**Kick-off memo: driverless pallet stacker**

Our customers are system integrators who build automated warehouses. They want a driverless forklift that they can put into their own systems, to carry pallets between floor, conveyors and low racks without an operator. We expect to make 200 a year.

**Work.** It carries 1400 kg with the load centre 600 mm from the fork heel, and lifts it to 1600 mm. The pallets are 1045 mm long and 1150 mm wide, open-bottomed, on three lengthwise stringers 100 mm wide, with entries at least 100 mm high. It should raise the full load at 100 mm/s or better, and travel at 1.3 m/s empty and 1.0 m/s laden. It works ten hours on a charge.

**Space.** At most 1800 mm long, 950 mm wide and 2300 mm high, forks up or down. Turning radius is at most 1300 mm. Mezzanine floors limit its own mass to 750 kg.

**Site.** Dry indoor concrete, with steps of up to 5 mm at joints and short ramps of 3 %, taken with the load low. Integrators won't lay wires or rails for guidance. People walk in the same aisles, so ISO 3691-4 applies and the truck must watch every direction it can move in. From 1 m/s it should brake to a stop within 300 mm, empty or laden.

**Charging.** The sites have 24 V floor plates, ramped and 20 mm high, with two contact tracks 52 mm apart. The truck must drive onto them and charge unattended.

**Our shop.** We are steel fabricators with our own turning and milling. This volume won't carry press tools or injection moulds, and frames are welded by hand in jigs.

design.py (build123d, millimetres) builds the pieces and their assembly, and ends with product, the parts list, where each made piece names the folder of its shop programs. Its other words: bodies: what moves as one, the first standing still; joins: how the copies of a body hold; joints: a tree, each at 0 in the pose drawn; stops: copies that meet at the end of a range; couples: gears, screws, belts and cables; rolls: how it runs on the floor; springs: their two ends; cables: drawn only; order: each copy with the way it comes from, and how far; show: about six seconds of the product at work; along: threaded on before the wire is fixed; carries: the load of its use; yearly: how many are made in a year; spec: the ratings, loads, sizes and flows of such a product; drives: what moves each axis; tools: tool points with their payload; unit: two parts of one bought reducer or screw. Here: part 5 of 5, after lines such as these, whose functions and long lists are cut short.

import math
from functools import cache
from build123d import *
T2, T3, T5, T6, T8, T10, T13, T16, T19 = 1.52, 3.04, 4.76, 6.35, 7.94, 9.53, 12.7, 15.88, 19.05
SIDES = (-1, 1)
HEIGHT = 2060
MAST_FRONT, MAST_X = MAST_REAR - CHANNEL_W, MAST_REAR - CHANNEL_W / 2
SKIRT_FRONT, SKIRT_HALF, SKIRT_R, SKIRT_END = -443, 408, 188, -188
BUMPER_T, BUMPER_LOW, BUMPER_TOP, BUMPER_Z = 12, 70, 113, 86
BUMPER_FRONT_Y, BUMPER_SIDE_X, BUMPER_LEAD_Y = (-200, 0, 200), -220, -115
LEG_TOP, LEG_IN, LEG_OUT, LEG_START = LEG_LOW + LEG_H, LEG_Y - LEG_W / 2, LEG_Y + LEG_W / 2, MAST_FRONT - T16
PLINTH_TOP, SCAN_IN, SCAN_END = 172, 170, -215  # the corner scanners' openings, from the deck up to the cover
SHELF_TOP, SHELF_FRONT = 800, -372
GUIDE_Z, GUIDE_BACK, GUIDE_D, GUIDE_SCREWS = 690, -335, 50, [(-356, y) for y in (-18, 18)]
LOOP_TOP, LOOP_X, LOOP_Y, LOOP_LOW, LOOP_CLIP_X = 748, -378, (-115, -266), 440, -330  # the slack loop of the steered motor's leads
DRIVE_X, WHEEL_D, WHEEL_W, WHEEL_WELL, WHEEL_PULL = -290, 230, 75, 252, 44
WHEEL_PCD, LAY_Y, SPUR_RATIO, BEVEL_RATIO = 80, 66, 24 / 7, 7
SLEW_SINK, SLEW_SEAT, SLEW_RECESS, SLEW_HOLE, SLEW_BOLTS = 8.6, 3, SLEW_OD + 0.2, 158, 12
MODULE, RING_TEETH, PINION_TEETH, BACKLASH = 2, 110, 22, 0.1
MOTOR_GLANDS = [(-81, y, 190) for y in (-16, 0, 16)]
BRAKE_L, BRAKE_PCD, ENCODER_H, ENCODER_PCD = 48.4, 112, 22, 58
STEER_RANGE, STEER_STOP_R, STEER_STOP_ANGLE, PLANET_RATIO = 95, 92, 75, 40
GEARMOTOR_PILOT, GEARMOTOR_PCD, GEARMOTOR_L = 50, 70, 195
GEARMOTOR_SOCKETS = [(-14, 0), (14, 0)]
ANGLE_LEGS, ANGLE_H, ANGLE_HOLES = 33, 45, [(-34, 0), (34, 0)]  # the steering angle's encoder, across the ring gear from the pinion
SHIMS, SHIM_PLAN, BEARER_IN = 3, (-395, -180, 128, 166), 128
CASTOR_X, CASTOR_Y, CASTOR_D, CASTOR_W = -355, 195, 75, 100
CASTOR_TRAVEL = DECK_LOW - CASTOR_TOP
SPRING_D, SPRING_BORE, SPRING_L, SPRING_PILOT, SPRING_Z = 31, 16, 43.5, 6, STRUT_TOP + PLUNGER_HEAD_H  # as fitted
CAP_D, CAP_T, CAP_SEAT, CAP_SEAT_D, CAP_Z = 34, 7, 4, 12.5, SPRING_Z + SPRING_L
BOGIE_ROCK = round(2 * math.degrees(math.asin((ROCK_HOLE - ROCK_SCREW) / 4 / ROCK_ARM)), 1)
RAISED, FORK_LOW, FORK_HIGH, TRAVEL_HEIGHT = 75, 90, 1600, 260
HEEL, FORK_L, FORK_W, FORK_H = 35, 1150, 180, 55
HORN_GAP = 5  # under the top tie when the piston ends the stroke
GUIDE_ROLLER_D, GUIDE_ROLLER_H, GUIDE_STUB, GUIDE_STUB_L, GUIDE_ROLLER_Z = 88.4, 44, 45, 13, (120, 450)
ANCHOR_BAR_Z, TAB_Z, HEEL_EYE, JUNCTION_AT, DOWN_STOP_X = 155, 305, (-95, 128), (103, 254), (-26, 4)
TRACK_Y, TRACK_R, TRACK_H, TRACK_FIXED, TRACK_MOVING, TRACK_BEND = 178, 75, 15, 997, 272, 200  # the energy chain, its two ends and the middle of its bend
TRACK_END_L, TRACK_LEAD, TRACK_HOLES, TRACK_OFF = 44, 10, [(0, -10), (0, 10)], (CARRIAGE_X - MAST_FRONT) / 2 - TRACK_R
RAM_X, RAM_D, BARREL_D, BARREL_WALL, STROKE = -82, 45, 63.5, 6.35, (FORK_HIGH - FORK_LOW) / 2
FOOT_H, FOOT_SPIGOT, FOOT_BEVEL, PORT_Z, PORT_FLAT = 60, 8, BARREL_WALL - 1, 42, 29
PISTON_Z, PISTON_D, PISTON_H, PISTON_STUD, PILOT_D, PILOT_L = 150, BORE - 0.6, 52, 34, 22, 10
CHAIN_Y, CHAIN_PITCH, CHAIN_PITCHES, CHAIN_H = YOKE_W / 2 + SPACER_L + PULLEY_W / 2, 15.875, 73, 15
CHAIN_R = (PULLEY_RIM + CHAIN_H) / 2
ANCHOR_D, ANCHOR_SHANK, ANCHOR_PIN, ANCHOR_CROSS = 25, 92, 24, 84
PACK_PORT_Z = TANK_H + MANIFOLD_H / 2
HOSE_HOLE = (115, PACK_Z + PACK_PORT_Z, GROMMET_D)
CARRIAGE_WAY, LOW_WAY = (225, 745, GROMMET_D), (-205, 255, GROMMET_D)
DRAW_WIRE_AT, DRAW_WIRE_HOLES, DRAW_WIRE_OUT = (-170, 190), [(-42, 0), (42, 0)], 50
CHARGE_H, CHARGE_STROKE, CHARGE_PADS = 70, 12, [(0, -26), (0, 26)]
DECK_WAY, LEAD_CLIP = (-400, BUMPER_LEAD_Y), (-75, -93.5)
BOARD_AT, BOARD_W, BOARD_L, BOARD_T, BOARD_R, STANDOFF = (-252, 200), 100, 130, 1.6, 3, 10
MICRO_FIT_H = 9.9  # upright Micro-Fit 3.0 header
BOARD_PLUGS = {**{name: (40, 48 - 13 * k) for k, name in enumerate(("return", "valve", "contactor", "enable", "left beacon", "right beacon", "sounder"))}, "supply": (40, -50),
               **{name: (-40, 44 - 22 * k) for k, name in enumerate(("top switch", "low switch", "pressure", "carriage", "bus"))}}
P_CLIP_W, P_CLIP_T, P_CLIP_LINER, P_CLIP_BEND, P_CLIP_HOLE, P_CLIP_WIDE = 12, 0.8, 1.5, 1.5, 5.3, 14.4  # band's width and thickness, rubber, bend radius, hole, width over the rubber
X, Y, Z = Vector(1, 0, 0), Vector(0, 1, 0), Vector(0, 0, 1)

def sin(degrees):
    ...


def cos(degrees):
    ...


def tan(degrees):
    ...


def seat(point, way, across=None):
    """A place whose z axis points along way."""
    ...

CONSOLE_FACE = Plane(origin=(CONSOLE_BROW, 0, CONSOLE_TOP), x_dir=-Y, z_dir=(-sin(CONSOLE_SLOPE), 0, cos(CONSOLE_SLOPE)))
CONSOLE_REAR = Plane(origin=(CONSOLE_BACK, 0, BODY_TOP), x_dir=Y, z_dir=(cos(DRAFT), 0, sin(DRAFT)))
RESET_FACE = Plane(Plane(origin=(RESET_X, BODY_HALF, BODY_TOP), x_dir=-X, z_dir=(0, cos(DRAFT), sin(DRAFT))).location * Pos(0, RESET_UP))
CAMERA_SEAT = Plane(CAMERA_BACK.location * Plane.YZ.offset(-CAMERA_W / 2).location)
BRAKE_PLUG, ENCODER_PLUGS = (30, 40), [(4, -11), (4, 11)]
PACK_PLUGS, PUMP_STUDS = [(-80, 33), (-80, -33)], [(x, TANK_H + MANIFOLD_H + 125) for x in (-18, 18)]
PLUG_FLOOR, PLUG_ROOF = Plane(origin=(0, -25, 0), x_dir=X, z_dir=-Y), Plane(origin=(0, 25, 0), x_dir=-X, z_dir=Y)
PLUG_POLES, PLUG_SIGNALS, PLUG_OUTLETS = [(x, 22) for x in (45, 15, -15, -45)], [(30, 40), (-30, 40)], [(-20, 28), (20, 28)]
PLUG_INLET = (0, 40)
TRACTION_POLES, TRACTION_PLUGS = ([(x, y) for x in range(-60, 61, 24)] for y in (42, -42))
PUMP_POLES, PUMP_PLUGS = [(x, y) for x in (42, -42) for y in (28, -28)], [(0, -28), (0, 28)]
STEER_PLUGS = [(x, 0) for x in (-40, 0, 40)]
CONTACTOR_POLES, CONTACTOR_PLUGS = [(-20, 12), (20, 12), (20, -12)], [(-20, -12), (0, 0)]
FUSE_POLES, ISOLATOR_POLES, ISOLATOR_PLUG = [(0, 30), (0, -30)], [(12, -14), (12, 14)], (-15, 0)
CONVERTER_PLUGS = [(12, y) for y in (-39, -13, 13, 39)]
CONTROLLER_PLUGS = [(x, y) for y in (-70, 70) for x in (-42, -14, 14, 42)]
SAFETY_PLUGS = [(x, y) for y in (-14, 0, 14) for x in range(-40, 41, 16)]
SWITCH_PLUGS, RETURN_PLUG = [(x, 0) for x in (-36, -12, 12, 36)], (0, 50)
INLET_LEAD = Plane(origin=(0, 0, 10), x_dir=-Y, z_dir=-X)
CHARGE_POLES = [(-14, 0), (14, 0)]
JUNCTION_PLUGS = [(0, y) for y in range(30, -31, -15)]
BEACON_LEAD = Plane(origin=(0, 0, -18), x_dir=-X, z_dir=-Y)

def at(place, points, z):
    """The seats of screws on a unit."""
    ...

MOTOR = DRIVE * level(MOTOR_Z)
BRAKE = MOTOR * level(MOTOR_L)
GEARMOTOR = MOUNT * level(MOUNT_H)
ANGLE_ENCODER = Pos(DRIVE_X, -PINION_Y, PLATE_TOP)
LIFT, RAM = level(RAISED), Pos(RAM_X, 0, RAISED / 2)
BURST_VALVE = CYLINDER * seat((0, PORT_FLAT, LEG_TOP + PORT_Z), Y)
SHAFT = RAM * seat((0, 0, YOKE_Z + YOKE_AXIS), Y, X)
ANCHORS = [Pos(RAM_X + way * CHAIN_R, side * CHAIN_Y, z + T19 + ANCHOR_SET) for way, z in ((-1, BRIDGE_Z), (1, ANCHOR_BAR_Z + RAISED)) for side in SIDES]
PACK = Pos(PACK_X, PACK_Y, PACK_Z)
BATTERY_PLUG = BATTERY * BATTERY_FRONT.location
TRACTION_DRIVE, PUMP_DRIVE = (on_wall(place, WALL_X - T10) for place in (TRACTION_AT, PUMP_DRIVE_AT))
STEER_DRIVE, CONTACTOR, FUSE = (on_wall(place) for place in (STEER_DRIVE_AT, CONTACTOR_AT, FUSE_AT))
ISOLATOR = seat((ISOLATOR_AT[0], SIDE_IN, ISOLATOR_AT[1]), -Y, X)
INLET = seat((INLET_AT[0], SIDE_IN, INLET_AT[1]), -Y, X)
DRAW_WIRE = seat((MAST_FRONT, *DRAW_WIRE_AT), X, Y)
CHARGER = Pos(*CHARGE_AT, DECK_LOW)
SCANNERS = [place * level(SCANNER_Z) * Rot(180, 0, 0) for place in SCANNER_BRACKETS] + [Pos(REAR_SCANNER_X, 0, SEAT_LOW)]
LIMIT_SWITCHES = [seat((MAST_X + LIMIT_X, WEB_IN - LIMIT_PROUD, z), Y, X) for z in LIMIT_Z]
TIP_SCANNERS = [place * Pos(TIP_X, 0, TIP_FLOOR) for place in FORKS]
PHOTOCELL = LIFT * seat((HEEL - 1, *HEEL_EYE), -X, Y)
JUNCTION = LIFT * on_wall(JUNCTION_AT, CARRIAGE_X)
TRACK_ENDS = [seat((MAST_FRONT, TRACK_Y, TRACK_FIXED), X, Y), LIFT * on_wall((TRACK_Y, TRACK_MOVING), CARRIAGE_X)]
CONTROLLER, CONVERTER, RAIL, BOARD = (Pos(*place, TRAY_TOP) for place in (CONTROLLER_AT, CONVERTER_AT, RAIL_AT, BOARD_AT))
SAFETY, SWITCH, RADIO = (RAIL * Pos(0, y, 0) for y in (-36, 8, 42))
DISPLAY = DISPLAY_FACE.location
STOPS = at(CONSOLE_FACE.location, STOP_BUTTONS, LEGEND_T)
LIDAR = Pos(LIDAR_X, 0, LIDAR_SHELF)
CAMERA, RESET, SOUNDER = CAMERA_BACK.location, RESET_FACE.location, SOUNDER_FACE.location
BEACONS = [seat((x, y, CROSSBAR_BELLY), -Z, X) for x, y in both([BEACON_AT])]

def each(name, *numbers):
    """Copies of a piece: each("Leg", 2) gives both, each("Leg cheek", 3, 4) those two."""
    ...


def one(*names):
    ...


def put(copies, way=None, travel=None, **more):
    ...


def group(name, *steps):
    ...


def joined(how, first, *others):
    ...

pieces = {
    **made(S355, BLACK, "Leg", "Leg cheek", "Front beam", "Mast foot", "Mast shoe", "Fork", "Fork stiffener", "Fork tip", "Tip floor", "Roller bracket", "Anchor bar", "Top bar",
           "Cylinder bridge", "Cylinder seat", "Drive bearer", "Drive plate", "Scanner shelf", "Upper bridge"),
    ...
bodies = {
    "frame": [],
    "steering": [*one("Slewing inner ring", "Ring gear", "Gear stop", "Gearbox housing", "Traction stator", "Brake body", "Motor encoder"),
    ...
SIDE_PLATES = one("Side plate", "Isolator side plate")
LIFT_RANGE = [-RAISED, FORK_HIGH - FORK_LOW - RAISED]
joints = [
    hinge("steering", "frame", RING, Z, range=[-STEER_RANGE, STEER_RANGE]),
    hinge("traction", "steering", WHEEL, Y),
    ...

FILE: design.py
# Welds are MAG fillets, but for the butt welds at the cylinder's foot, in its turned groove, and at the fork tips, bevelled by hand and dressed flush.
# A rib's knee is butt-welded at its ends to the fork's top and the carriage plate, and dressed flush there. On the load's side only its flank at the fork's tongue is seamed; its round face stays free of weld. The ribs are preheated for every weld on them.
# The guide rollers' stubs are welded from behind, with their rings off.
joins = [
    *[join for n in (1, 2) for join in (
        *joined("weld", f"Leg-{n}", *each("Leg cheek", 2 * n - 1, 2 * n), *one("Front beam", "Cylinder seat"), f"Mast foot-{n}"),
        *joined("weld", f"Mast foot-{n}", "Front beam-1", f"Mast shoe-{n}"),
        *joined("weld", f"Mast channel-{n}", *one("Front beam", "Cross wall"), f"Mast foot-{n}", f"Mast shoe-{n}", f"Tie lug-{n}"),
        *joined("weld", f"Foot plate-{n}", *one("Front beam", "Deck"), f"Mast shoe-{n}"),
        *joined("weld", SIDE_PLATES[n - 1], *one("Deck", "Cross wall", "Battery shelf", "Plinth"), f"Drive bearer-{n}", f"Tray lug-{n}"),
        *joined("weld", "Cross wall-1", f"Drive bearer-{n}", f"Gusset-{n}", f"Tray lug-{n}"),
        *joined("weld", f"Drive bearer-{n}", f"Gusset-{n}"),
        *joined("press", f"Castor guide-{n}", *each("Castor bush", 2 * n - 1, 2 * n)),
        *joined("glue", f"Battery clamp-{n}", f"Clamp pad-{n}"),
        *joined("weld", f"Fork-{n}", *each("Fork rib", 2 * n - 1, 2 * n), *each("Fork stiffener", 2 * n - 1, 2 * n), f"Fork tip-{n}", "Carriage plate-1"),
        *joined("weld", f"Fork tip-{n}", f"Tip floor-{n}"),
        *joined("weld", f"Roller bracket-{n}", *each("Guide roller stub", 2 * n - 1, 2 * n)),
        *joined("weld", "Carriage plate-1", *each("Fork rib", 2 * n - 1, 2 * n), f"Roller bracket-{n}"),
        *joined("weld", "Top bar-1", f"Roller bracket-{n}"),
        *joined("weld", "Anchor bar-1", f"Fork rib-{n + 1}"),
        *joined("weld", "Front cover-1", f"Cover rib-{n}"),
        *joined("press", "Drive plate-1", f"Steering stop-{n}", f"Mount dowel-{n}"),
        *joined("press", f"Drive bearer-{n}", f"Plate dowel-{n}"),
        *joined("snap", f"Pivot pin-{n}", *each("Pivot circlip", 2 * n - 1, 2 * n)),
        *joined("snap", "Pulley shaft-1", f"Shaft circlip-{n}"),
        *joined("press", f"Chain pulley-{n}", *each("Pulley bearing outer", 2 * n - 1, 2 * n)))],
    *joined("weld", "Deck-1", *one("Front beam", "Skirt", "Cross wall", "Plinth")),
    *joined("weld", "Cross wall-1", *one("Cylinder bridge", "Upper bridge", "Battery shelf")),
    *joined("weld", "Cylinder seat-1", "Front beam-1"),
    *joined("weld", "Carriage plate-1", *one("Anchor bar", "Top bar")),
    *joined("weld", "Roller bracket-1", "Wire tab-1"),
    *joined("weld", "Cylinder barrel-1", *one("Cylinder foot", "Cylinder collar")),
    *joined("weld", "Crossbar band-1", *one("Top tie", "Left cheek", "Right cheek", "Crossbar belly")),
    *joined("weld", "Crossbar belly-1", *one("Left cheek", "Right cheek")),
    *[join for n in range(1, 5) for join in (
        *joined("press", f"Bogie plate-{n}", f"Bogie bush-{n}"),
        *joined("press", f"Load roller core-{n}", *each("Roller bearing outer", 2 * n - 1, 2 * n)),
        *joined("snap", f"Chain pin-{n}", f"Chain clip-{n}"))],
    *joined("glue", "Front cover-1", *each("Cover pad", 4)),
    *joined("glue", "Sensor hood-1", "Front pane-1", *each("Flank pane", 2)),
    *joined("press", "Ring gear-1", "Gear stop-1"),
    *joined("press", "Battery-1", "Battery plug-1"),
    *joined("press", "Piston-1", "Piston seal-1"),  # it is stretched into its groove
    *joined("snap", "Rail-1", *one("Safety controller", "Ethernet switch", "Radio")),
    *joined("rests", "Pallet-1", *each("Fork", 2)),
    *joined("rests", "Cartons-1", "Pallet-1"),
]

FACE_OUT, REAR_OUT = CONSOLE_FACE.z_dir, CONSOLE_REAR.z_dir


def inside(copies, rise):
    """Brought in from the front, over what is there, and then let down."""
    return put(copies, path=[[0, 0, rise], [-300, 0, 0]])


def pair(name, way, travel, **more):
    """The -y copy and the +y copy, each from its own side."""
    return [put(f"{name}-{n}", side * way, travel, **more) for n, side in enumerate(SIDES, 1)]


def bogie_steps(n):
    steps = []
    for k in (2 * n - 1, 2 * n):
        steps += [group(f"roller {k}", put(f"Roller axle-{k}"), put([f"Roller bearing inner-{2 * k - 1}", f"Roller bearing outer-{2 * k - 1}"], -Y, 30),
                        put([f"Load roller core-{k}", f"Load roller tyre-{k}"], Y, 90), put([f"Roller bearing inner-{2 * k}", f"Roller bearing outer-{2 * k}"], Y, 30),
                        put(f"Shim ring-{2 * k - 1}", -Y, 10), put(f"Shim ring-{2 * k}", Y, 10))]
    return [*steps,
            *[group(f"plate {k}", put(f"Bogie plate-{k}"), put(f"Bogie bush-{k}", side * Y, 20)) for k, side in zip((2 * n - 1, 2 * n), SIDES)],
            group(f"bogie {n}", put(f"@plate {2 * n - 1}"), put([f"@roller {2 * n - 1}", f"@roller {2 * n}"], Y, 30), put(f"@plate {2 * n}", Y, 30),
                  put(each("Axle screw", 4 * n - 3, 4 * n - 1), -Y, 30), put(each("Axle screw", 4 * n - 2, 4 * n), Y, 30)),
            put(f"@bogie {n}", X, 220), put(f"Pivot pin-{n}", SIDES[n - 1] * Y, 140), put(f"Pivot circlip-{2 * n - 1}", -Y, 15), put(f"Pivot circlip-{2 * n}", Y, 15),
            put(each("Pivot set screw", 2 * n - 1, 2 * n), X, 25), put(f"Bogie stop screw-{2 * n - 1}", -Y, 25), put(f"Bogie stop screw-{2 * n}", Y, 25)]


def castor_steps(n):
    """The strut comes in between the bearers and is let down into the deck; the spring goes in slack, and the screw then presses it."""
    return [group(f"strut {n}", put(f"Castor guide-{n}"), put(f"Castor bush-{2 * n - 1}", -Z, 25), put(f"Castor bush-{2 * n}", Z, 25), put(f"Castor plunger-{n}", Z, 115)),
            put(f"@strut {n}", path=[[0, 0, 22], [0, -SIDES[n - 1] * 130, 0], [0, 0, 60], [-300, 0, 0]]),
            put(each("Castor screw", *range(4 * n - 3, 4 * n + 1)), path=[[0, 0, 125], [-300, 0, 0]]),
            put([f"Castor plate-{n}", f"Castor fork-{n}", *each("Castor wheel", 2 * n - 1, 2 * n)], -Z, 130),
            inside(f"Castor spring-{n}", SPRING_PILOT + 1), inside(f"Spring cap-{n}", SPRING_PILOT + 1), put(f"Preload nut-{n}", -X, 90), put(f"Preload screw-{n}", Z, 45)]


def anchor_steps(n):
    return [group(f"anchor {n}", put(f"Chain anchor-{n}"), put(f"Chain end-{n}", Z, 30), put(f"Chain pin-{n}", -Y, 35), put(f"Chain clip-{n}", X, 12), put(f"Anchor lock nut-{n}", -Z, 65)),
            put(f"@anchor {n}", Z, 75), put(f"Anchor nut-{n}", -Z, 35), put(f"Anchor split pin-{n}", SIDES[(n - 1) % 2] * Y, 35)]


def pulley_steps(n):
    return group(f"pulley {n}", put(f"Chain pulley-{n}"), *[put([f"Pulley bearing inner-{k}", f"Pulley bearing outer-{k}"], side * Y, 25) for k, side in zip((2 * n - 1, 2 * n), SIDES)])


def scanner_steps(n, holder, screws):
    way = Z if n == 3 else -Z
    return group(f"scanner {n}", put(holder), put(f"Safety scanner-{n}", way, 2), put(screws, -way, 20))


def stop_steps(n):
    return [put(f"Stop legend-{n}", FACE_OUT, 10), put([f"Stop body-{n}", f"Stop head-{n}"], FACE_OUT, 25), put(f"Stop nut-{n}", -FACE_OUT, 15), put(f"Stop contacts-{n}", -FACE_OUT, 15)]


order = [
    # The frame is welded with its mast, then coated.
    put(each("Leg", 2)), put(each("Leg cheek", 1, 3), -Y, 30), put(each("Leg cheek", 2, 4), Y, 30),
    put("Front beam-1", Z, 90), put("Cylinder seat-1", Z, 70), *pair("Mast foot", Y, 40),
    put(each("Mast channel", 2), Z, 100), *pair("Tie lug", Y, 30), *pair("Mast shoe", Y, 200), *pair("Foot plate", Y, 40),
    put("Deck-1", -X, 160), put("Skirt-1", -X, 280), put("Cross wall-1", -X, 320), put(one("Cylinder bridge", "Upper bridge"), X, 150), *[put(plate, side * Y, 70) for plate, side in zip(SIDE_PLATES, SIDES)],
    put(each("Drive bearer", 2), -X, 300), put(each("Gusset", 2), -X, 300), put("Battery shelf-1", -X, 260), put(each("Tray lug", 2), Z, 30), put("Plinth-1", -X, 180),
    # Passive wheels, bumper and charging contacts
    *bogie_steps(1), *bogie_steps(2),
    put("Bumper-1", -X, 280), put(each("Bumper screw", 3), X, 20), put("Bumper screw-4", Y, 20), put("Bumper screw-5", -Y, 20),
    put("Bumper foot screw-1", Y, 30), put("Bumper foot screw-2", -Y, 30),
    *castor_steps(1), *castor_steps(2),
    put([*one("Charging block"), *each("Charging contact", 2)], -Z, 100), inside(each("Charging screw", 4), 85),
    # Power electrics on the cross wall and the far side plate
    put(each("Wall grommet", 3), -X, 20), put("Heat plate-1", -X, 60), put(each("Heat plate screw", 6), -X, 25), put(one("Traction drive", "Pump drive"), -X, 20), put(each("Drive screw", 8), -X, 25),
    put(one("Steering drive", "Contactor", "Main fuse"), -X, 260), put("Isolator-1", -Y, 30), put("Isolator knob-1", Y, 20), put("Knob screw-1", Y, 35), put("Height encoder-1", X, 150),
    put(each("Wall screw", 6), -X, 20), put(each("Wall screw", 7, 8), -Y, 20), put(each("Wall screw", 9, 10), X, 20), put("Charging socket-1", -Y, 30), put(each("Socket screw", 2), path=[[0, -40, 0], [-300, 0, 0]]),
    # The drive unit is built on the bench, wheel and all, and goes in from the front as one module; its motor follows.
    group("ring gear", put("Ring gear-1"), put("Gear stop-1", -Z, 25)),
    group("gearmotor", put(one("Steering reducer", "Steering motor", "Steering rotor", "Steering output")), put("Pinion key-1", Y, 40), put("Pinion-1", -Z, 40), put("Pinion set screw-1", X, 35)),
    group("drive unit", put("Drive plate-1"), put(one("Slewing outer ring", "Slewing inner ring"), -Z, 30), put(each("Slewing screw", SLEW_BOLTS), -Z, 40),
          put([*each("Steering stop", 2), *each("Mount dowel", 2)], Z, 25), put("@ring gear", Z, 45),
          put(one("Gearbox housing", "Gearbox input", "Gearbox layshaft", "Gearbox output"), -Z, 40), put(each("Gearbox screw", SLEW_BOLTS), Z, 90),
          put(one("Drive wheel centre", "Drive tyre"), -Y, 160), put(each("Wheel screw", 5), -Y, 60),
          put("Steering mount-1", Z, 60), put(each("Mount screw", 4), Z, 70), put("@gearmotor", Z, 50), put(each("Gearmotor screw", 4), Z, 30),
          put(one("Angle encoder", "Angle pinion"), Z, 40), put(each("Angle encoder screw", 2), Z, 60), put(each("Brake release screw", 2), Z, 45)),
    put(each("Plate dowel", 2), Z, 25), *[put(each("Drive shim", 2 * k + 1, 2 * k + 2), Z, 35) for k in range(SHIMS)],
    inside("@drive unit", PLINTH_TOP + 5), inside(each("Plate screw", 1, 3, 4), 130), put("Plate screw-2", path=[[0, 0, 55], [-30, 0, 0], [0, -60, 0], [-260, 0, 0]]),
    group("motor", put(one("Traction stator", "Traction rotor")), put(one("Motor key", "Brake key"), X, 90), put(one("Brake disc", "Brake body"), Z, 70), put(each("Brake screw", 3), Z, 70),
          put("Motor encoder-1", Z, 20), put(each("Encoder screw", 2), Z, 30)),
    put("@motor", path=[[0, 0, 90], [-260, 0, 0]]), put(each("Motor screw", 4), path=[[0, 0, 310], [-280, 0, 0]]),
    put("Cable guide-1", -X, 200), put("Guide grommet-1", Z, 15), put(each("Guide screw", 2), -Z, 20),
    put(one("Loop clip band", "Loop clip liner"), -Z, 15), put("Loop clip screw-1", -Z, 20),
    group("power pack", put(one("Oil tank", "Pump manifold", "Pump motor")), put("Pack bracket-1", X, 30), put(each("Manifold screw", 2), X, 40)),
    put("@power pack", -X, 280), put(each("Pack screw", 4), -X, 30),
    *[scanner_steps(n, f"Scanner bracket-{n}", each("Scanner screw", 2 * n - 1, 2 * n)) for n in (1, 2)],
    inside(["@scanner 1", "@scanner 2"], 66), inside(each("Bracket screw", 4), 112),
    inside("Cable gland-1", 70), put(one("Clip band", "Clip liner"), Z, 15), put("Clip screw-1", Z, 20),
    # Cylinder
    group("gland", put("Gland-1"), *[put(name, in_place="opened") for name in one("Rod band", "Wiper")]),
    group("ram", put("Ram-1"), put("Piston-1", -Z, 45), *[put(name, in_place="opened") for name in one("Piston seal", "Piston band")]),
    group("cylinder", put("Cylinder barrel-1"), put("Cylinder foot-1", -Z, 20), put("Cylinder collar-1", Z, 20), put("@ram", Z, 870), put("@gland", Z, 140), put("Breather-1", -X, 15)),
    put("@cylinder", X, 150), put("Foot screw-1", -Z, 75), put(each("Cylinder strap", 2), X, 70), put(each("Strap screw", 4), X, 20), put("Burst valve-1", Y, 25),
    scanner_steps(3, "Scanner shelf-1", each("Rear scanner screw", 2)), put("@scanner 3", X, 140), put(each("Shelf screw", 2), -Z, 30),
    # Posts and end switches
    put(each("End switch", 2), Y, 30), put(each("End switch nut", 2), Y, 45), put("Post cover-1", -Y, 140), put("Cable post cover-1", Y, 140),
    put(each("Post screw", 6), Y, 60), put(each("Post screw", *range(7, 13)), -Y, 60), put("Post grommet-1", -X, 25),
    # The carriage slides in from above.
    group("carriage", put(each("Fork", 2)), put(each("Fork stiffener", 4), -Z, 60), put(each("Fork rib", 4), -X, 520), put(each("Fork tip", 2), X, 30), put(each("Tip floor", 2), -Z, 30),
          put("Carriage plate-1", X, 30), put(each("Roller bracket", 2), -X, 70), put(one("Anchor bar"), -X, 90), put("Top bar-1", Z, 30), put("Wire tab-1", Y, 30),
          *[put(each(name, 2 * n - 1, 2 * n), side * Y, 40) for name in ("Guide roller stub", "Guide roller", "Guide roller cap") for n, side in enumerate(SIDES, 1)],
          put(each("Roller cap screw", 4), -Y, 20), put(each("Roller cap screw", 5, 6, 7, 8), Y, 20),
          put(each("Tip scanner", 2), X, 110), put(each("Tip screw", 4), -Z, 20), put("Photocell-1", -X, 30), put("Photocell nut-1", -X, 50),
          put(["Junction box-1", "Energy chain end-2"], -X, 60), put([*each("Junction screw", 2), *each("Energy chain screw", 3, 4)], -X, 35), *anchor_steps(3), *anchor_steps(4)),
    put("Energy chain end-1", X, 30), put(each("Energy chain screw", 2), X, 35),
    put("@carriage", Z, 1950), *anchor_steps(1), *anchor_steps(2),
    pulley_steps(1), pulley_steps(2),
    group("yoke", put("Yoke-1"), put("Pulley shaft-1", Y, 140), put("Shaft set screw-1", Z, 20), put("Pulley spacer-1", -Y, 60), put("Pulley spacer-2", Y, 90), put("@pulley 1", -Y, 50), put("@pulley 2", Y, 80),
          *pair("Shaft circlip", Y, 15), put("Chain guard-1", Z, 40), put(each("Guard screw", 2), Z, 20)),
    put("@yoke", Z, 40), put("Ram set screw-1", X, 20),
    # Crossbar and sensor head
    group("crossbar", put("Crossbar band-1"), put(one("Left cheek", "Right cheek"), Z, 190), put("Crossbar belly-1", -Z, 190), put("Top tie-1", Z, 20), put("Head grommet-1", -Y, 15),
          put(each("Beacon", 2), -Z, 30), put(each("Beacon nut", 2), Z, 30)),
    put("@crossbar", Z, 190), put(each("Tie screw", 4), Z, 35),
    group("hood", put("Sensor hood-1"), put("Front pane-1", X, 170), *[put(f"Flank pane-{n}", path=[[0, -side * 20, 0], [150, 0, 0]]) for n, side in enumerate(SIDES, 1)]),
    group("head", put("Lidar shelf-1"), put("Navigation lidar-1", Z, 15), put(each("Lidar screw", 4), -Z, 40), put("Depth camera-1", CAMERA_SEAT.z_dir, 15), put(each("Camera screw", 2), -CAMERA_SEAT.z_dir, 15),
          put("Head plate-1", X, 15), put(each("Lidar shelf screw", 2), -X, 15), put("@hood", -X, 175), put(each("Hood screw", 2), -X, 15)),
    put("@head", Z, 150), put(each("Head screw", 2), -Z, 15),
    # Controllers and console; battery and cover go in last, and come out first
    group("tray", put("Tray-1"), put(one("Vehicle controller", "Converter", "Rail"), Z, 60), put([*each("Unit screw", 6), *each("Standoff", 4)], Z, 20),
          put(each("Rail screw", 2), Z, 15), put(one("Radio", "Ethernet switch", "Safety controller"), Z, 20), put("IO board-1", Z, 20), put(each("Board screw", 4), Z, 15)),
    put("@tray", Z, 40), inside(each("Tray screw", 4), 120),
    group("console", put("Console-1"), put(one("Display", "Screen"), FACE_OUT, 50), put(each("Display nut", 4), -FACE_OUT, 15), *stop_steps(1), *stop_steps(2),
          put("Reset button-1", RESET_FACE.z_dir, 40), put("Reset nut-1", -RESET_FACE.z_dir, 35), put("Sounder-1", REAR_OUT, 45), put("Sounder nut-1", -REAR_OUT, 40)),
    put("@console", Z, 110), put(each("Console screw", 4), REAR_OUT, 15),
    *[group(f"clamp {n}", put(f"Battery clamp-{n}"), put(f"Clamp pad-{n}", X, 15)) for n in (1, 2)],
    put(each("Slide strip", 2), Z, 15), put(each("Strip screw", 4), Z, 15),
    put("Battery-1", -X, 280), put(["@clamp 1", "@clamp 2"], -X, 220), put(each("Clamp screw", 4), -X, 20), put("Battery plug-1", -X, 30),
    group("cover", put("Front cover-1"), put(each("Cover rib", 2), X, 180), put(each("Cover pad", 2), Y, 15), put(each("Cover pad", 3, 4), -Y, 15)),
    put("@cover", -X, 200), put(each("Cover screw", 2), -Y, 15), put(each("Cover screw", 3, 4), Y, 15),
    put("Pallet-1", X, 1050), put("Cartons-1", Z, 50),
]


# ================================================================ cables
def plugs(place, points, z=0, body="frame"):
    """The mouths of the sockets on a unit, each as body, point and way out."""
    return [(body, mouth.position, Plane(mouth).z_dir) for mouth in at(place, points, z)]


def plug(place, point=(0, 0, 0), way=Z, body="frame"):
    return plugs(place * seat(point, way), [(0, 0)], body=body)[0]


def cable(d, finish, start, course, end, radius=None):
    """A cable from plug to plug, with round bends. Its course names the corners: z700 runs on to z = 700, a bare y to the far plug's y,
    x-290,z660 runs slanted, +40 goes on out of the plug, and @ram goes over to that body."""
    body, point, way = start
    corners = [(body, point)]
    for word in course.split():
        if word[0] == "@":
            body = word[1:]
            continue
        if word[0] == "+":
            point = point + way * float(word)
        else:
            to = {move[0]: float(move[1:]) if move[1:] else tuple(end[1])["xyz".index(move[0])] for move in word.split(",")}
            point = Vector(*[to.get(axis, value) for axis, value in zip("xyz", point)])
        corners.append((body, point))
    corners.append(end[:2])
    through = [start]
    for (_, before), (body, corner), (_, after) in zip(corners, corners[1:], corners[2:]):
        into, out = (corner - before).normalized(), (after - corner).normalized()
        tangent = (radius or 3.3 * d) * tan(into.get_angle(out) / 2)
        through += [mark for mark in ((body, corner - into * tangent, into), (body, corner + out * tangent, out))[:1 + (tangent > 0.1)] if (mark[1] - through[-1][1]).length > 0.1]
    through.append((*end[:2], -end[2]))
    return {"d": d, "finish": finish, "through": [[body, [round(v, 2) for v in point], [round(v, 4) for v in way]] for body, point, way in through]}


RED, DARK, GREY, GREEN, YELLOW, MOTOR_LEAD = "red rubber", "black rubber", "grey rubber", "green rubber", "yellow rubber", "orange rubber"
battery, battery_signals, battery_outlets = (plugs(BATTERY_PLUG * face.location, points, 10) for face, points in ((PLUG_FLOOR, PLUG_POLES), (PLUG_FLOOR, PLUG_SIGNALS), (PLUG_ROOF, PLUG_OUTLETS)))
fuse, isolator, contactor = plugs(FUSE, FUSE_POLES, 40), plugs(ISOLATOR, [*ISOLATOR_POLES, ISOLATOR_PLUG], 54), plugs(CONTACTOR, CONTACTOR_POLES + CONTACTOR_PLUGS, 72)
traction_poles, traction_plugs = plugs(TRACTION_DRIVE, TRACTION_POLES, 62), plugs(TRACTION_DRIVE, TRACTION_PLUGS, 62)
pump_drive, steer_drive = plugs(PUMP_DRIVE, PUMP_POLES + PUMP_PLUGS, 56), plugs(STEER_DRIVE, STEER_PLUGS, 46)
phases, gearmotor = [plug(MOTOR, point, body="steering") for point in MOTOR_GLANDS], plugs(GEARMOTOR, GEARMOTOR_SOCKETS, GEARMOTOR_L + 10)
motor_encoder = plugs(BRAKE, ENCODER_PLUGS, BRAKE_L + ENCODER_H + 10, "steering")
pump_motor, pack = plugs(PACK * Plane.XZ.location, PUMP_STUDS, 68), plugs(PACK, PACK_PLUGS, PACK_PORT_Z + 36)
charger, converter, controller = plugs(CHARGER, CHARGE_POLES, 10), plugs(CONVERTER, CONVERTER_PLUGS, 42), plugs(CONTROLLER, CONTROLLER_PLUGS, 60)
safety, switch, junction = plugs(SAFETY, SAFETY_PLUGS, 80), plugs(SWITCH, SWITCH_PLUGS, 80), plugs(JUNCTION, JUNCTION_PLUGS, 28, "lift")
board = dict(zip(BOARD_PLUGS, plugs(BOARD, BOARD_PLUGS.values(), STANDOFF + BOARD_T)))
board["contactor"] = plug(BOARD, (*BOARD_PLUGS["contactor"], STANDOFF + BOARD_T + MICRO_FIT_H))  # its sheath ends at the header's mouth
scanners, stops = [plug(place, (0, -50, 25), -Y) for place in SCANNERS], [plug(place, (0, 0, -47), -Z) for place in STOPS]
end_switches, tip_scanners = [plug(place, (0, 0, 46)) for place in LIMIT_SWITCHES], [plug(place, (-48, 0, 10), -X, "lift") for place in TIP_SCANNERS]
beacons = [plug(place * BEACON_LEAD.location, (0, 0, 10)) for place in BEACONS]
chain_ends = [plug(place, (0, 0, ANCHOR_PIN + 3 * CHAIN_PITCH + CHAIN_H / 2), body=body) for place, body in zip(ANCHORS, ("frame", "frame", "lift", "lift"))]
OVER_PULLEY = f"@ram z{SHAFT.position.Z + CHAIN_R}"
FIRST_ROW, SECOND_ROW = "y-339 z1203 y", "y-347 z1211 y"  # up the near duct to two rows of the safety controller's sockets


def track_mouth(end, side, y=0):
    """Where a lead meets the fixed (0) or moving (1) end of the energy chain: side -1 faces the chain, and y is its place across it."""
    return plug(TRACK_ENDS[end], ((y, -y)[end], side * TRACK_END_L / 2, TRACK_OFF), side * Y, ("frame", "lift")[end])


def track_run(d, finish, y=0):
    return cable(d, finish, track_mouth(1, -1, y), f"@ram z{TRACK_BEND + RAISED / 2 - TRACK_R} x", track_mouth(0, -1, y), TRACK_R)


def carriage_lead(finish, start, y, course, end):
    """From the junction box through the energy chain, and on by its course."""
    runs = cable(5, finish, start, "x-62 y z395 x", track_mouth(1, 1, y)), track_run(5, finish, y), cable(5, finish, track_mouth(0, 1, y), course, end)
    return runs[0] | {"through": [mark for run in runs for mark in run["through"]]}

def slack_loop(r, angle, rise):
    """The course of one lead in the steered motor's loom, r and angle from its middle: up the axis, round the hanging loop and into the clip."""
    a, b = r * cos(angle), r * sin(angle)
    clip = SHELF_TOP - T6 - P_CLIP_T - P_CLIP_LINER - 25 / 2
    return (f"z{rise} x{DRIVE_X + a},y{b},z{GUIDE_Z - 22} @frame z{LOOP_TOP + b} y{LOOP_Y[0] - a} x{LOOP_X - b} z{LOOP_LOW + a} y{LOOP_Y[1] + a} z{clip + b}")


# Supply rails
#   Power, 24 V, 200 A fuse: battery plug, fuse, isolator, contactor, then the traction drive (75 A, 220 A peak) and the pump drive (110 A), in 35 mm2.
#     The steering drive (10 A, 30 A peak) hangs on the traction drive's fused outlet, by a hybrid lead: 4 mm2, CAN and torque off.
#     The pump drive returns by a link to the traction drive's minus stud, and that to the battery plug; the frame carries no current.
#   Charging, 24 V, 100 A: sprung floor contacts to the battery's switched inlet, in 25 mm2. A flat battery takes 20 A from a hand charger, by the socket on the far side plate, in 2.5 mm2.
#   Control, 24 V, 8 A: the battery's fused outlet, the converter, then vehicle controller, safety controller and IO board.
#   Key, 24 V, 5 A: from that outlet to the traction drive's logic, which precharges all three drives before the contactor closes.
#     The isolator's auxiliary contact enables the outlet, so one knob, outside on the far side plate, makes the whole truck dead.
#   Coils, 24 V, 1.4 A: from the IO board's fuse through the safety controller's first relay (the enable lead), and back through its second (the return lead).
#     At each start the controller opens them in turn and sees the contactor drop, so a short in either lead is found.
#   Brake, 24 V, 1.3 A: from the safety controller's own output, which switches and pulse-tests both poles; it passes neither the IO board nor its plugs.
# Loads and inputs
#   Traction motor: three phases of 16 mm2 from the traction drive; one channel of its encoder goes back there. Steering motor and its encoder: steering drive. Pump motor: pump drive.
#   Lowering valve, contactor coil, both beacons and sounder: low-side outputs of the IO board.
#     The beacons glow in automatic mode, flash with the sounder for 2 s before the truck moves off, and flash singly on the side that it turns to.
#   End switches: inputs of the IO board.
#   Safety controller: stop buttons (two channels each), reset button, bumper, three safety scanners, both tip scanners, the motor encoder's second channel,
#     angle encoder, height encoder and the contactor's mirror contact. A scanner's trip has the traction drive brake on a watched ramp, 0.25 g empty and 0.13 g laden, and the stop follows at standstill.
#     Forks first, braking unloads the drive wheel: the ramp is then 0.23 g empty and 0.09 g laden, within the tyre's grip, and the fork-side fields are longer to suit.
#     The stop comes at once if the ramp isn't kept, or from a button or the bumper: all three drives' torque goes off, the brake falls in, both relays open, the contactor drops and the valve shuts.
#     A broken draw wire runs in past zero, and slack chains drop the oil's pressure; both stop the truck.
#   CAN: vehicle controller to the three drives, IO board, safety controller and battery.
#   Ethernet with power: vehicle controller to the display and the switch, and from there to lidar, depth camera and radio. There is no fan.
# Fields and speeds
#   The corner scanners watch the front and the flanks, at 137 over the floor. The third watches the whole fork side at 94, under forks and pallet at their travel height.
#   The safety controller picks the fields by speed and steering angle. With the forks more than 40 from travel height it allows only 0.3 m/s, with the sounder on;
#     the tip scanners then watch the way ahead of the forks. In turns it keeps the side acceleration under 0.08 g; the empty truck starts to lean at 0.12 g.
cables = [
    *[cable(CHAIN_H, "blackened steel", dead, f"{OVER_PULLEY} x", live, CHAIN_R) for dead, live in zip(chain_ends, chain_ends[2:])],
    track_run(TRACK_H, "black plastic"),
    cable(12, DARK, plug(PACK, (0, -70, PACK_PORT_Z), -Y), f"y{HOSE_HOLE[0]} x{RAM_X} z", plug(BURST_VALVE, (0, 0, 42))),
    cable(1, "steel", plug(DRAW_WIRE, (0, 50, DRAW_WIRE_OUT), Y), "", plug(LIFT, (MAST_FRONT + DRAW_WIRE_OUT, DRAW_WIRE_AT[0], TAB_Z), -Z, "lift")),
    # Carriage; the energy chain hangs free, so the lift chains' wear pulls on no lead
    cable(4, YELLOW, tip_scanners[0], "x1040 x980,y-118.5,z150 x17 z261 y x-65 z", junction[3]),
    cable(4, YELLOW, tip_scanners[1], "x1040 x980,y118.5,z150 x17 z267 x-20,y x-59 z", junction[4]),
    cable(4, GREY, plug(PHOTOCELL, (0, 0, 46), body="lift"), "x-75 z255 x10 y x-71 z", junction[2]),
    carriage_lead(GREY, junction[1], TRACK_LEAD, f"z1040 y{CARRIAGE_WAY[0] - 2.5} z{CARRIAGE_WAY[1]} x-190 y280 x-222,y315 z1153 y x", board["carriage"]),
    carriage_lead(YELLOW, junction[0], -TRACK_LEAD, f"z1047 y{CARRIAGE_WAY[0] + 3} z{CARRIAGE_WAY[1]} x-180 y295 x-235,y328 z1165 x,y280,z1215 y", safety[11]),
    # The steered motor's leads are torsion cable; 1.1 m hangs free between motor and clip, so full lock twists them by 90 degrees a metre
    cable(9, MOTOR_LEAD, phases[0], f"{slack_loop(7.9, 250, 602)} x-305 x-255,y,z", traction_poles[3]),
    cable(9, MOTOR_LEAD, phases[1], f"{slack_loop(7.9, 180, 602)} x-305 x-255,y,z", traction_poles[5]),
    cable(9, MOTOR_LEAD, phases[2], f"{slack_loop(7.9, 110, 602)} x-305 x-255,y,z", traction_poles[4]),
    cable(5, GREY, motor_encoder[0], f"{slack_loop(9.5, 310, 645)} x-305 y,z", traction_plugs[4]),
    cable(5, YELLOW, motor_encoder[1], f"{slack_loop(9.5, 50, 645)} x {FIRST_ROW}", safety[0]),
    cable(5, YELLOW, plug(BRAKE, (*BRAKE_PLUG, BRAKE_L + 8), body="steering"), f"{slack_loop(9.5, 0, 630)} x {FIRST_ROW}", safety[5]),
    # Power
    cable(11, RED, battery[0], "z650 x-340,z y", fuse[0]),
    cable(11, RED, fuse[1], "x-240 y-245 z604 y-180 x,y-115 y105 y170,z", isolator[0]),
    cable(11, RED, isolator[1], "y160 y85,z618 y x-280 z", contactor[0]),
    cable(11, RED, contactor[1], "x-295 z600 y,z690 z", traction_poles[2]),
    cable(11, RED, contactor[2], "x-312 z y", pump_drive[1]),
    cable(11, DARK, battery[1], "z x-335 x-300,y", traction_poles[1]),
    cable(11, DARK, traction_poles[0], "x-266 y,z", pump_drive[0]),
    cable(11, RED, pump_drive[2], "x-260 y90 x,y140,z", pump_motor[1]),
    cable(11, DARK, pump_drive[3], "x-260 y80 x,y145,z", pump_motor[0]),
    cable(10, RED, charger[0], "z470 x-342 y x,z560", battery[2]),
    cable(10, DARK, charger[1], "z500 x-328 y x,z590", battery[3]),
    cable(9, DARK, plug(INLET * INLET_LEAD.location, (0, 0, 27)), "x-316 x-360,y311 y-50 x,y-92 y", plug(BATTERY_PLUG * PLUG_FLOOR.location, (*PLUG_INLET, 10))),
    cable(9, DARK, traction_plugs[0], "x-260 z420 y,z", steer_drive[0]),
    cable(8, MOTOR_LEAD, steer_drive[1], "x-310 y-185 z615 x,y", gearmotor[1]),
    cable(6, GREY, steer_drive[2], "x-320 y-195 z605 x,y", gearmotor[0]),
    # Control supply and bus
    cable(7, DARK, battery_outlets[0], "z1030 y-305 x-285 z1175 x y", converter[0]),
    cable(5, GREY, battery_outlets[1], "z1045 y-297 x-275 z1160 x-312 y z1195 x", controller[1]),
    cable(5, GREY, isolator[2], "y292 z778 y x", battery_signals[1]),
    cable(5, RED, battery_signals[0], "z x-330 x-310,y", traction_plugs[2]),
    cable(6, DARK, converter[1], "z1205 y x", safety[6]),
    cable(6, DARK, converter[2], "z1190 y-20 x y", controller[0]),
    cable(6, DARK, converter[3], "z1170 y-20 x y", board["supply"]),
    cable(5, GREY, traction_plugs[3], "x-250 z620 y-325 z1100 x-236,z1140 z1222 y-140 x,y-110 y", controller[2]),
    cable(5, GREY, traction_plugs[1], "x-246 z712 y z", pump_drive[4]),
    cable(5, GREY, safety[12], "z1203 y-135 x y", controller[3]),
    cable(5, GREY, board["bus"], "z1185 x-330 y x", controller[4]),
    # Safety circuit
    cable(6, YELLOW, stops[1], "+25 x-170 y x", safety[17]),
    cable(6, YELLOW, stops[0], "+25 x-190 z1180 x z1243 y", safety[15]),
    cable(5, YELLOW, plug(RESET, (0, 0, -30), -Z), "+30 x y255,z1228 y", safety[13]),
    cable(6, YELLOW, scanners[0], "+22 z225 x,y-347,z270 z1211 y", safety[7]),
    cable(6, YELLOW, scanners[1], "+22 z240 x,y345 z1150 y260,z1220 y", safety[14]),
    cable(6, YELLOW, scanners[2], f"y-105 x-52,z83.6 x-128 z260 y{LOW_WAY[0]} x {SECOND_ROW}", safety[9]),
    cable(5, YELLOW, plug(Pos(SKIRT_FRONT, BUMPER_LEAD_Y, BUMPER_Z), way=X), f"x{DECK_WAY[0]} z250 y-270 x {FIRST_ROW}", safety[1]),
    cable(5, YELLOW, plug(DRAW_WIRE, (22, 48, 25), Y), f"z255 y-175 y{LOW_WAY[0]},z250 x {FIRST_ROW}", safety[4]),
    cable(5, YELLOW, plug(ANGLE_ENCODER, (0, 0, ANGLE_LEGS + ANGLE_H + 10)), "z440 x-185 y-347 x z1211 y", safety[10]),
    cable(5, YELLOW, contactor[4], f"x {SECOND_ROW}", safety[8]),
    cable(5, YELLOW, traction_plugs[5], f"x {FIRST_ROW}", safety[2]),
    cable(5, YELLOW, pump_drive[5], f"x z769 {FIRST_ROW}", safety[3]),
    cable(5, YELLOW, safety[16], "z1205 y-135 z1135 x-170 y x", board["enable"]),
    cable(5, YELLOW, plug(SAFETY, (56, *RETURN_PLUG), X), "x-177 y x", board["return"]),
    # Outputs and inputs of the IO board
    cable(5, GREY, contactor[3], "x-252 y-150 z720 y0 z785 y340 z1145 y x", board["contactor"]),
    cable(5, GREY, pack[0], "z775 y327 x-270 z1135 y x", board["valve"]),
    cable(5, GREY, pack[1], "z785 y320 x z1140 y", board["pressure"]),
    cable(4, GREY, plug(SOUNDER, (0, 0, -36), -Z), "+20 z1190 x-243,y z1140 x", board["sounder"]),
    cable(4, GREY, beacons[0], "y-120 x-226,y-94 y188 x-205,z1986 y356 x-100 z1034.5 x-130,y347.5 x-248 z1165 y x", board["right beacon"]),
    cable(4, GREY, beacons[1], "y188 x-199,z1983.5 y350 x-106 z1033 x-132,y343 x-242 z1160 y x", board["left beacon"]),
    cable(4, GREY, end_switches[0], "y405 z1040 y340 x-210 z1135 x-170 y228.5 x-240 x-262,y x", board["low switch"]),
    cable(4, GREY, end_switches[1], "y410 z1045 y340 x-165 y295 x z1135 y", board["top switch"]),
    # Ethernet
    cable(6, GREEN, plug(LIDAR, (0, 40, 25), Y), "y65 x-140 y152 x-195 y335 x-135 z1035 x-220 z1115 x-170 y z1222 x-216 x-228,z1215 x", switch[1]),
    cable(6, GREEN, plug(CAMERA, (0, 55, 11), Y), "y110 x-200 z1995 y355 x-125 y405 z1040 y345 x-220 z1125 x-170 y-135 x z1210 y", switch[2]),
    cable(6, GREEN, plug(RADIO, (*SWITCH_PLUGS[-1], 80)), "z1260 y-110 z1210 y", switch[3]),
    cable(6, GREEN, switch[0], "z1235 x-200 y x", controller[5]),
    cable(6, GREEN, plug(DISPLAY, (-75, 30, -40), -Z), "+15 x-175 y20 x z1190 y", controller[6]),
]


def lifted(height):
    """The forks' top at a height over the floor, with the pulleys and guide rollers that roll along."""
    lift = height - FORK_LOW - RAISED
    pulleys, rollers = round(math.degrees(lift / 2 / CHAIN_R)), round(math.degrees(2 * lift / GUIDE_ROLLER_D))
    return {"ram": lift / 2, **{f"pulley {n}": -pulleys for n in (1, 2)}, **{f"guide roller {n}": (-1) ** n * rollers for n in range(1, 5)}}


product = {
    "name": "Driverless pallet stacker 1400 kg",
    "yearly": 200,
    "pieces": pieces,
    "bodies": bodies,
    "joins": joins,
    "joints": joints,
    "stops": [
        {"joint": "lift", "at": LIFT_RANGE[1] + HORN_GAP, "between": one("Roller bracket", "Top tie")},
        {"joint": "lift", "at": LIFT_RANGE[0], "between": one("Roller bracket", "Leg")},
        {"joint": "ram", "at": LIFT_RANGE[0] / 2, "between": one("Yoke", "Gland")},
        {"joint": "ram", "at": LIFT_RANGE[1] / 2, "between": one("Piston", "Gland")},
        *[{"joint": f"bogie {n}", "at": side * BOGIE_ROCK, "between": [f"Bogie plate-{2 * n}", f"Bogie stop screw-{2 * n}"]} for n in (1, 2) for side in SIDES],
        *[{"joint": f"castor {n}", "at": end, "between": copies} for n in (1, 2)
          for end, copies in ((0, [f"Castor plunger-{n}", f"Castor guide-{n}"]), (CASTOR_TRAVEL, [f"Castor plate-{n}", "Deck-1"]))],
        *[{"joint": f"charging contact {n}", "at": end, "between": [f"Charging contact-{n}", "Charging block-1"]} for n in (1, 2) for end in (0, CHARGE_STROKE)],
    ],
    "springs": [{"copy": f"Castor spring-{n}", "from": [f"castor {n}", [CASTOR_X, side * CASTOR_Y, SPRING_Z]], "to": ["frame", [CASTOR_X, side * CASTOR_Y, CAP_Z]]} for n, side in enumerate(SIDES, 1)],
    "couples": [
        {"follows": "lift", "drive": "ram", "ratio": 2, "cable": True},
        {"follows": "layshaft", "drive": "traction", "ratio": BEVEL_RATIO, "between": one("Gearbox layshaft", "Gearbox output"), "unit": True},
        {"follows": "traction rotor", "drive": "layshaft", "ratio": -SPUR_RATIO, "between": one("Gearbox input", "Gearbox layshaft"), "unit": True},
        {"follows": "steering pinion", "drive": "steering", "ratio": -RING_TEETH / PINION_TEETH, "between": one("Pinion", "Ring gear")},
        {"follows": "angle pinion", "drive": "steering", "ratio": -RING_TEETH / PINION_TEETH, "between": one("Angle pinion", "Ring gear")},
        {"follows": "steering rotor", "drive": "steering pinion", "ratio": PLANET_RATIO, "between": one("Steering rotor", "Steering output"), "unit": True},
    ],
    # Traction: 4.8 N m x 24 x 0.95; 125 rpm is 1.5 m/s. Steering: 0.64 N m x 200 x 0.9. Ram: 16 MPa (20 at the relief valve) x 20.3 cm2 x 0.96.
    # The ram has its top speed with empty forks only. At its rated force the pump drive holds it to 57.5 mm/s, 115 at the forks: 7 L/min at 16 MPa, 1.9 kW of oil from the 2.2 kW motor.
    # Brake: 11 N m x 24 / 0.95 = 278 N m at the wheel. It stops the empty truck at 0.30 g, whose load wheels lift at 0.42 g, and holds the laden one on 5 % twice over.
    "drives": [
        {"joint": "traction", "by": one("Traction stator", "Traction rotor"), "rated": 109, "peak": 320, "speed": 750, "brake": True},
        {"joint": "steering", "by": one("Steering motor", "Steering rotor"), "rated": 115, "peak": 290, "speed": 90},
        {"joint": "ram", "by": one("Cylinder barrel", "Piston"), "rated": 31200, "peak": 38800, "speed": 85, "brake": True},  # the pack's check valve holds it without power
    ],
    "tools": [{"on": "Fork-1", "at": [HEEL + 600, 0, FORK_LOW + RAISED], "payload_kg": 1400}],
    "carries": [{"on": each("Fork", 2), "newtons": 13730}],
    "rolls": {"along": [-1, 0, 0], "driven_by": "traction",
              "wheels": [["traction", "Drive tyre-1"], *[[f"castor wheel {n}", f"Castor wheel-{n}"] for n in range(1, 5)], *[[f"load roller {n}", f"Load roller tyre-{n}"] for n in range(1, 5)]]},
    "cables": cables,
    "order": order,
    "show": [
        {"move": lifted(TRAVEL_HEIGHT), "seconds": 0.4},
        {"move": {"traction": 400}, "seconds": 1.1},
        {"move": lifted(FORK_HIGH - 35), "seconds": 1.8},
        {"move": lifted(TRAVEL_HEIGHT), "seconds": 1.4},
        {"move": {"steering": 90}, "seconds": 0.7},
        {"move": {"steering": 0}, "seconds": 0.6},
        {"move": {"traction": 0}, "seconds": 1},
        {"move": lifted(FORK_LOW + RAISED), "seconds": 0.4},
    ],
    "spec": {"grams": 680000, "size": [1640, None, HEIGHT], "volts": 24, "run_hours": 10,
             "loads": [{"in": "Cylinder barrel-1", "bar": 200}],
             "flows": [{"of": "hydraulic oil", "bar": 200, "in": [RAM_X, PORT_FLAT + 38, LEG_TOP + PORT_Z], "out": [RAM_X, 0, PISTON_Z + RAISED / 4], "bore": 6}]},
}
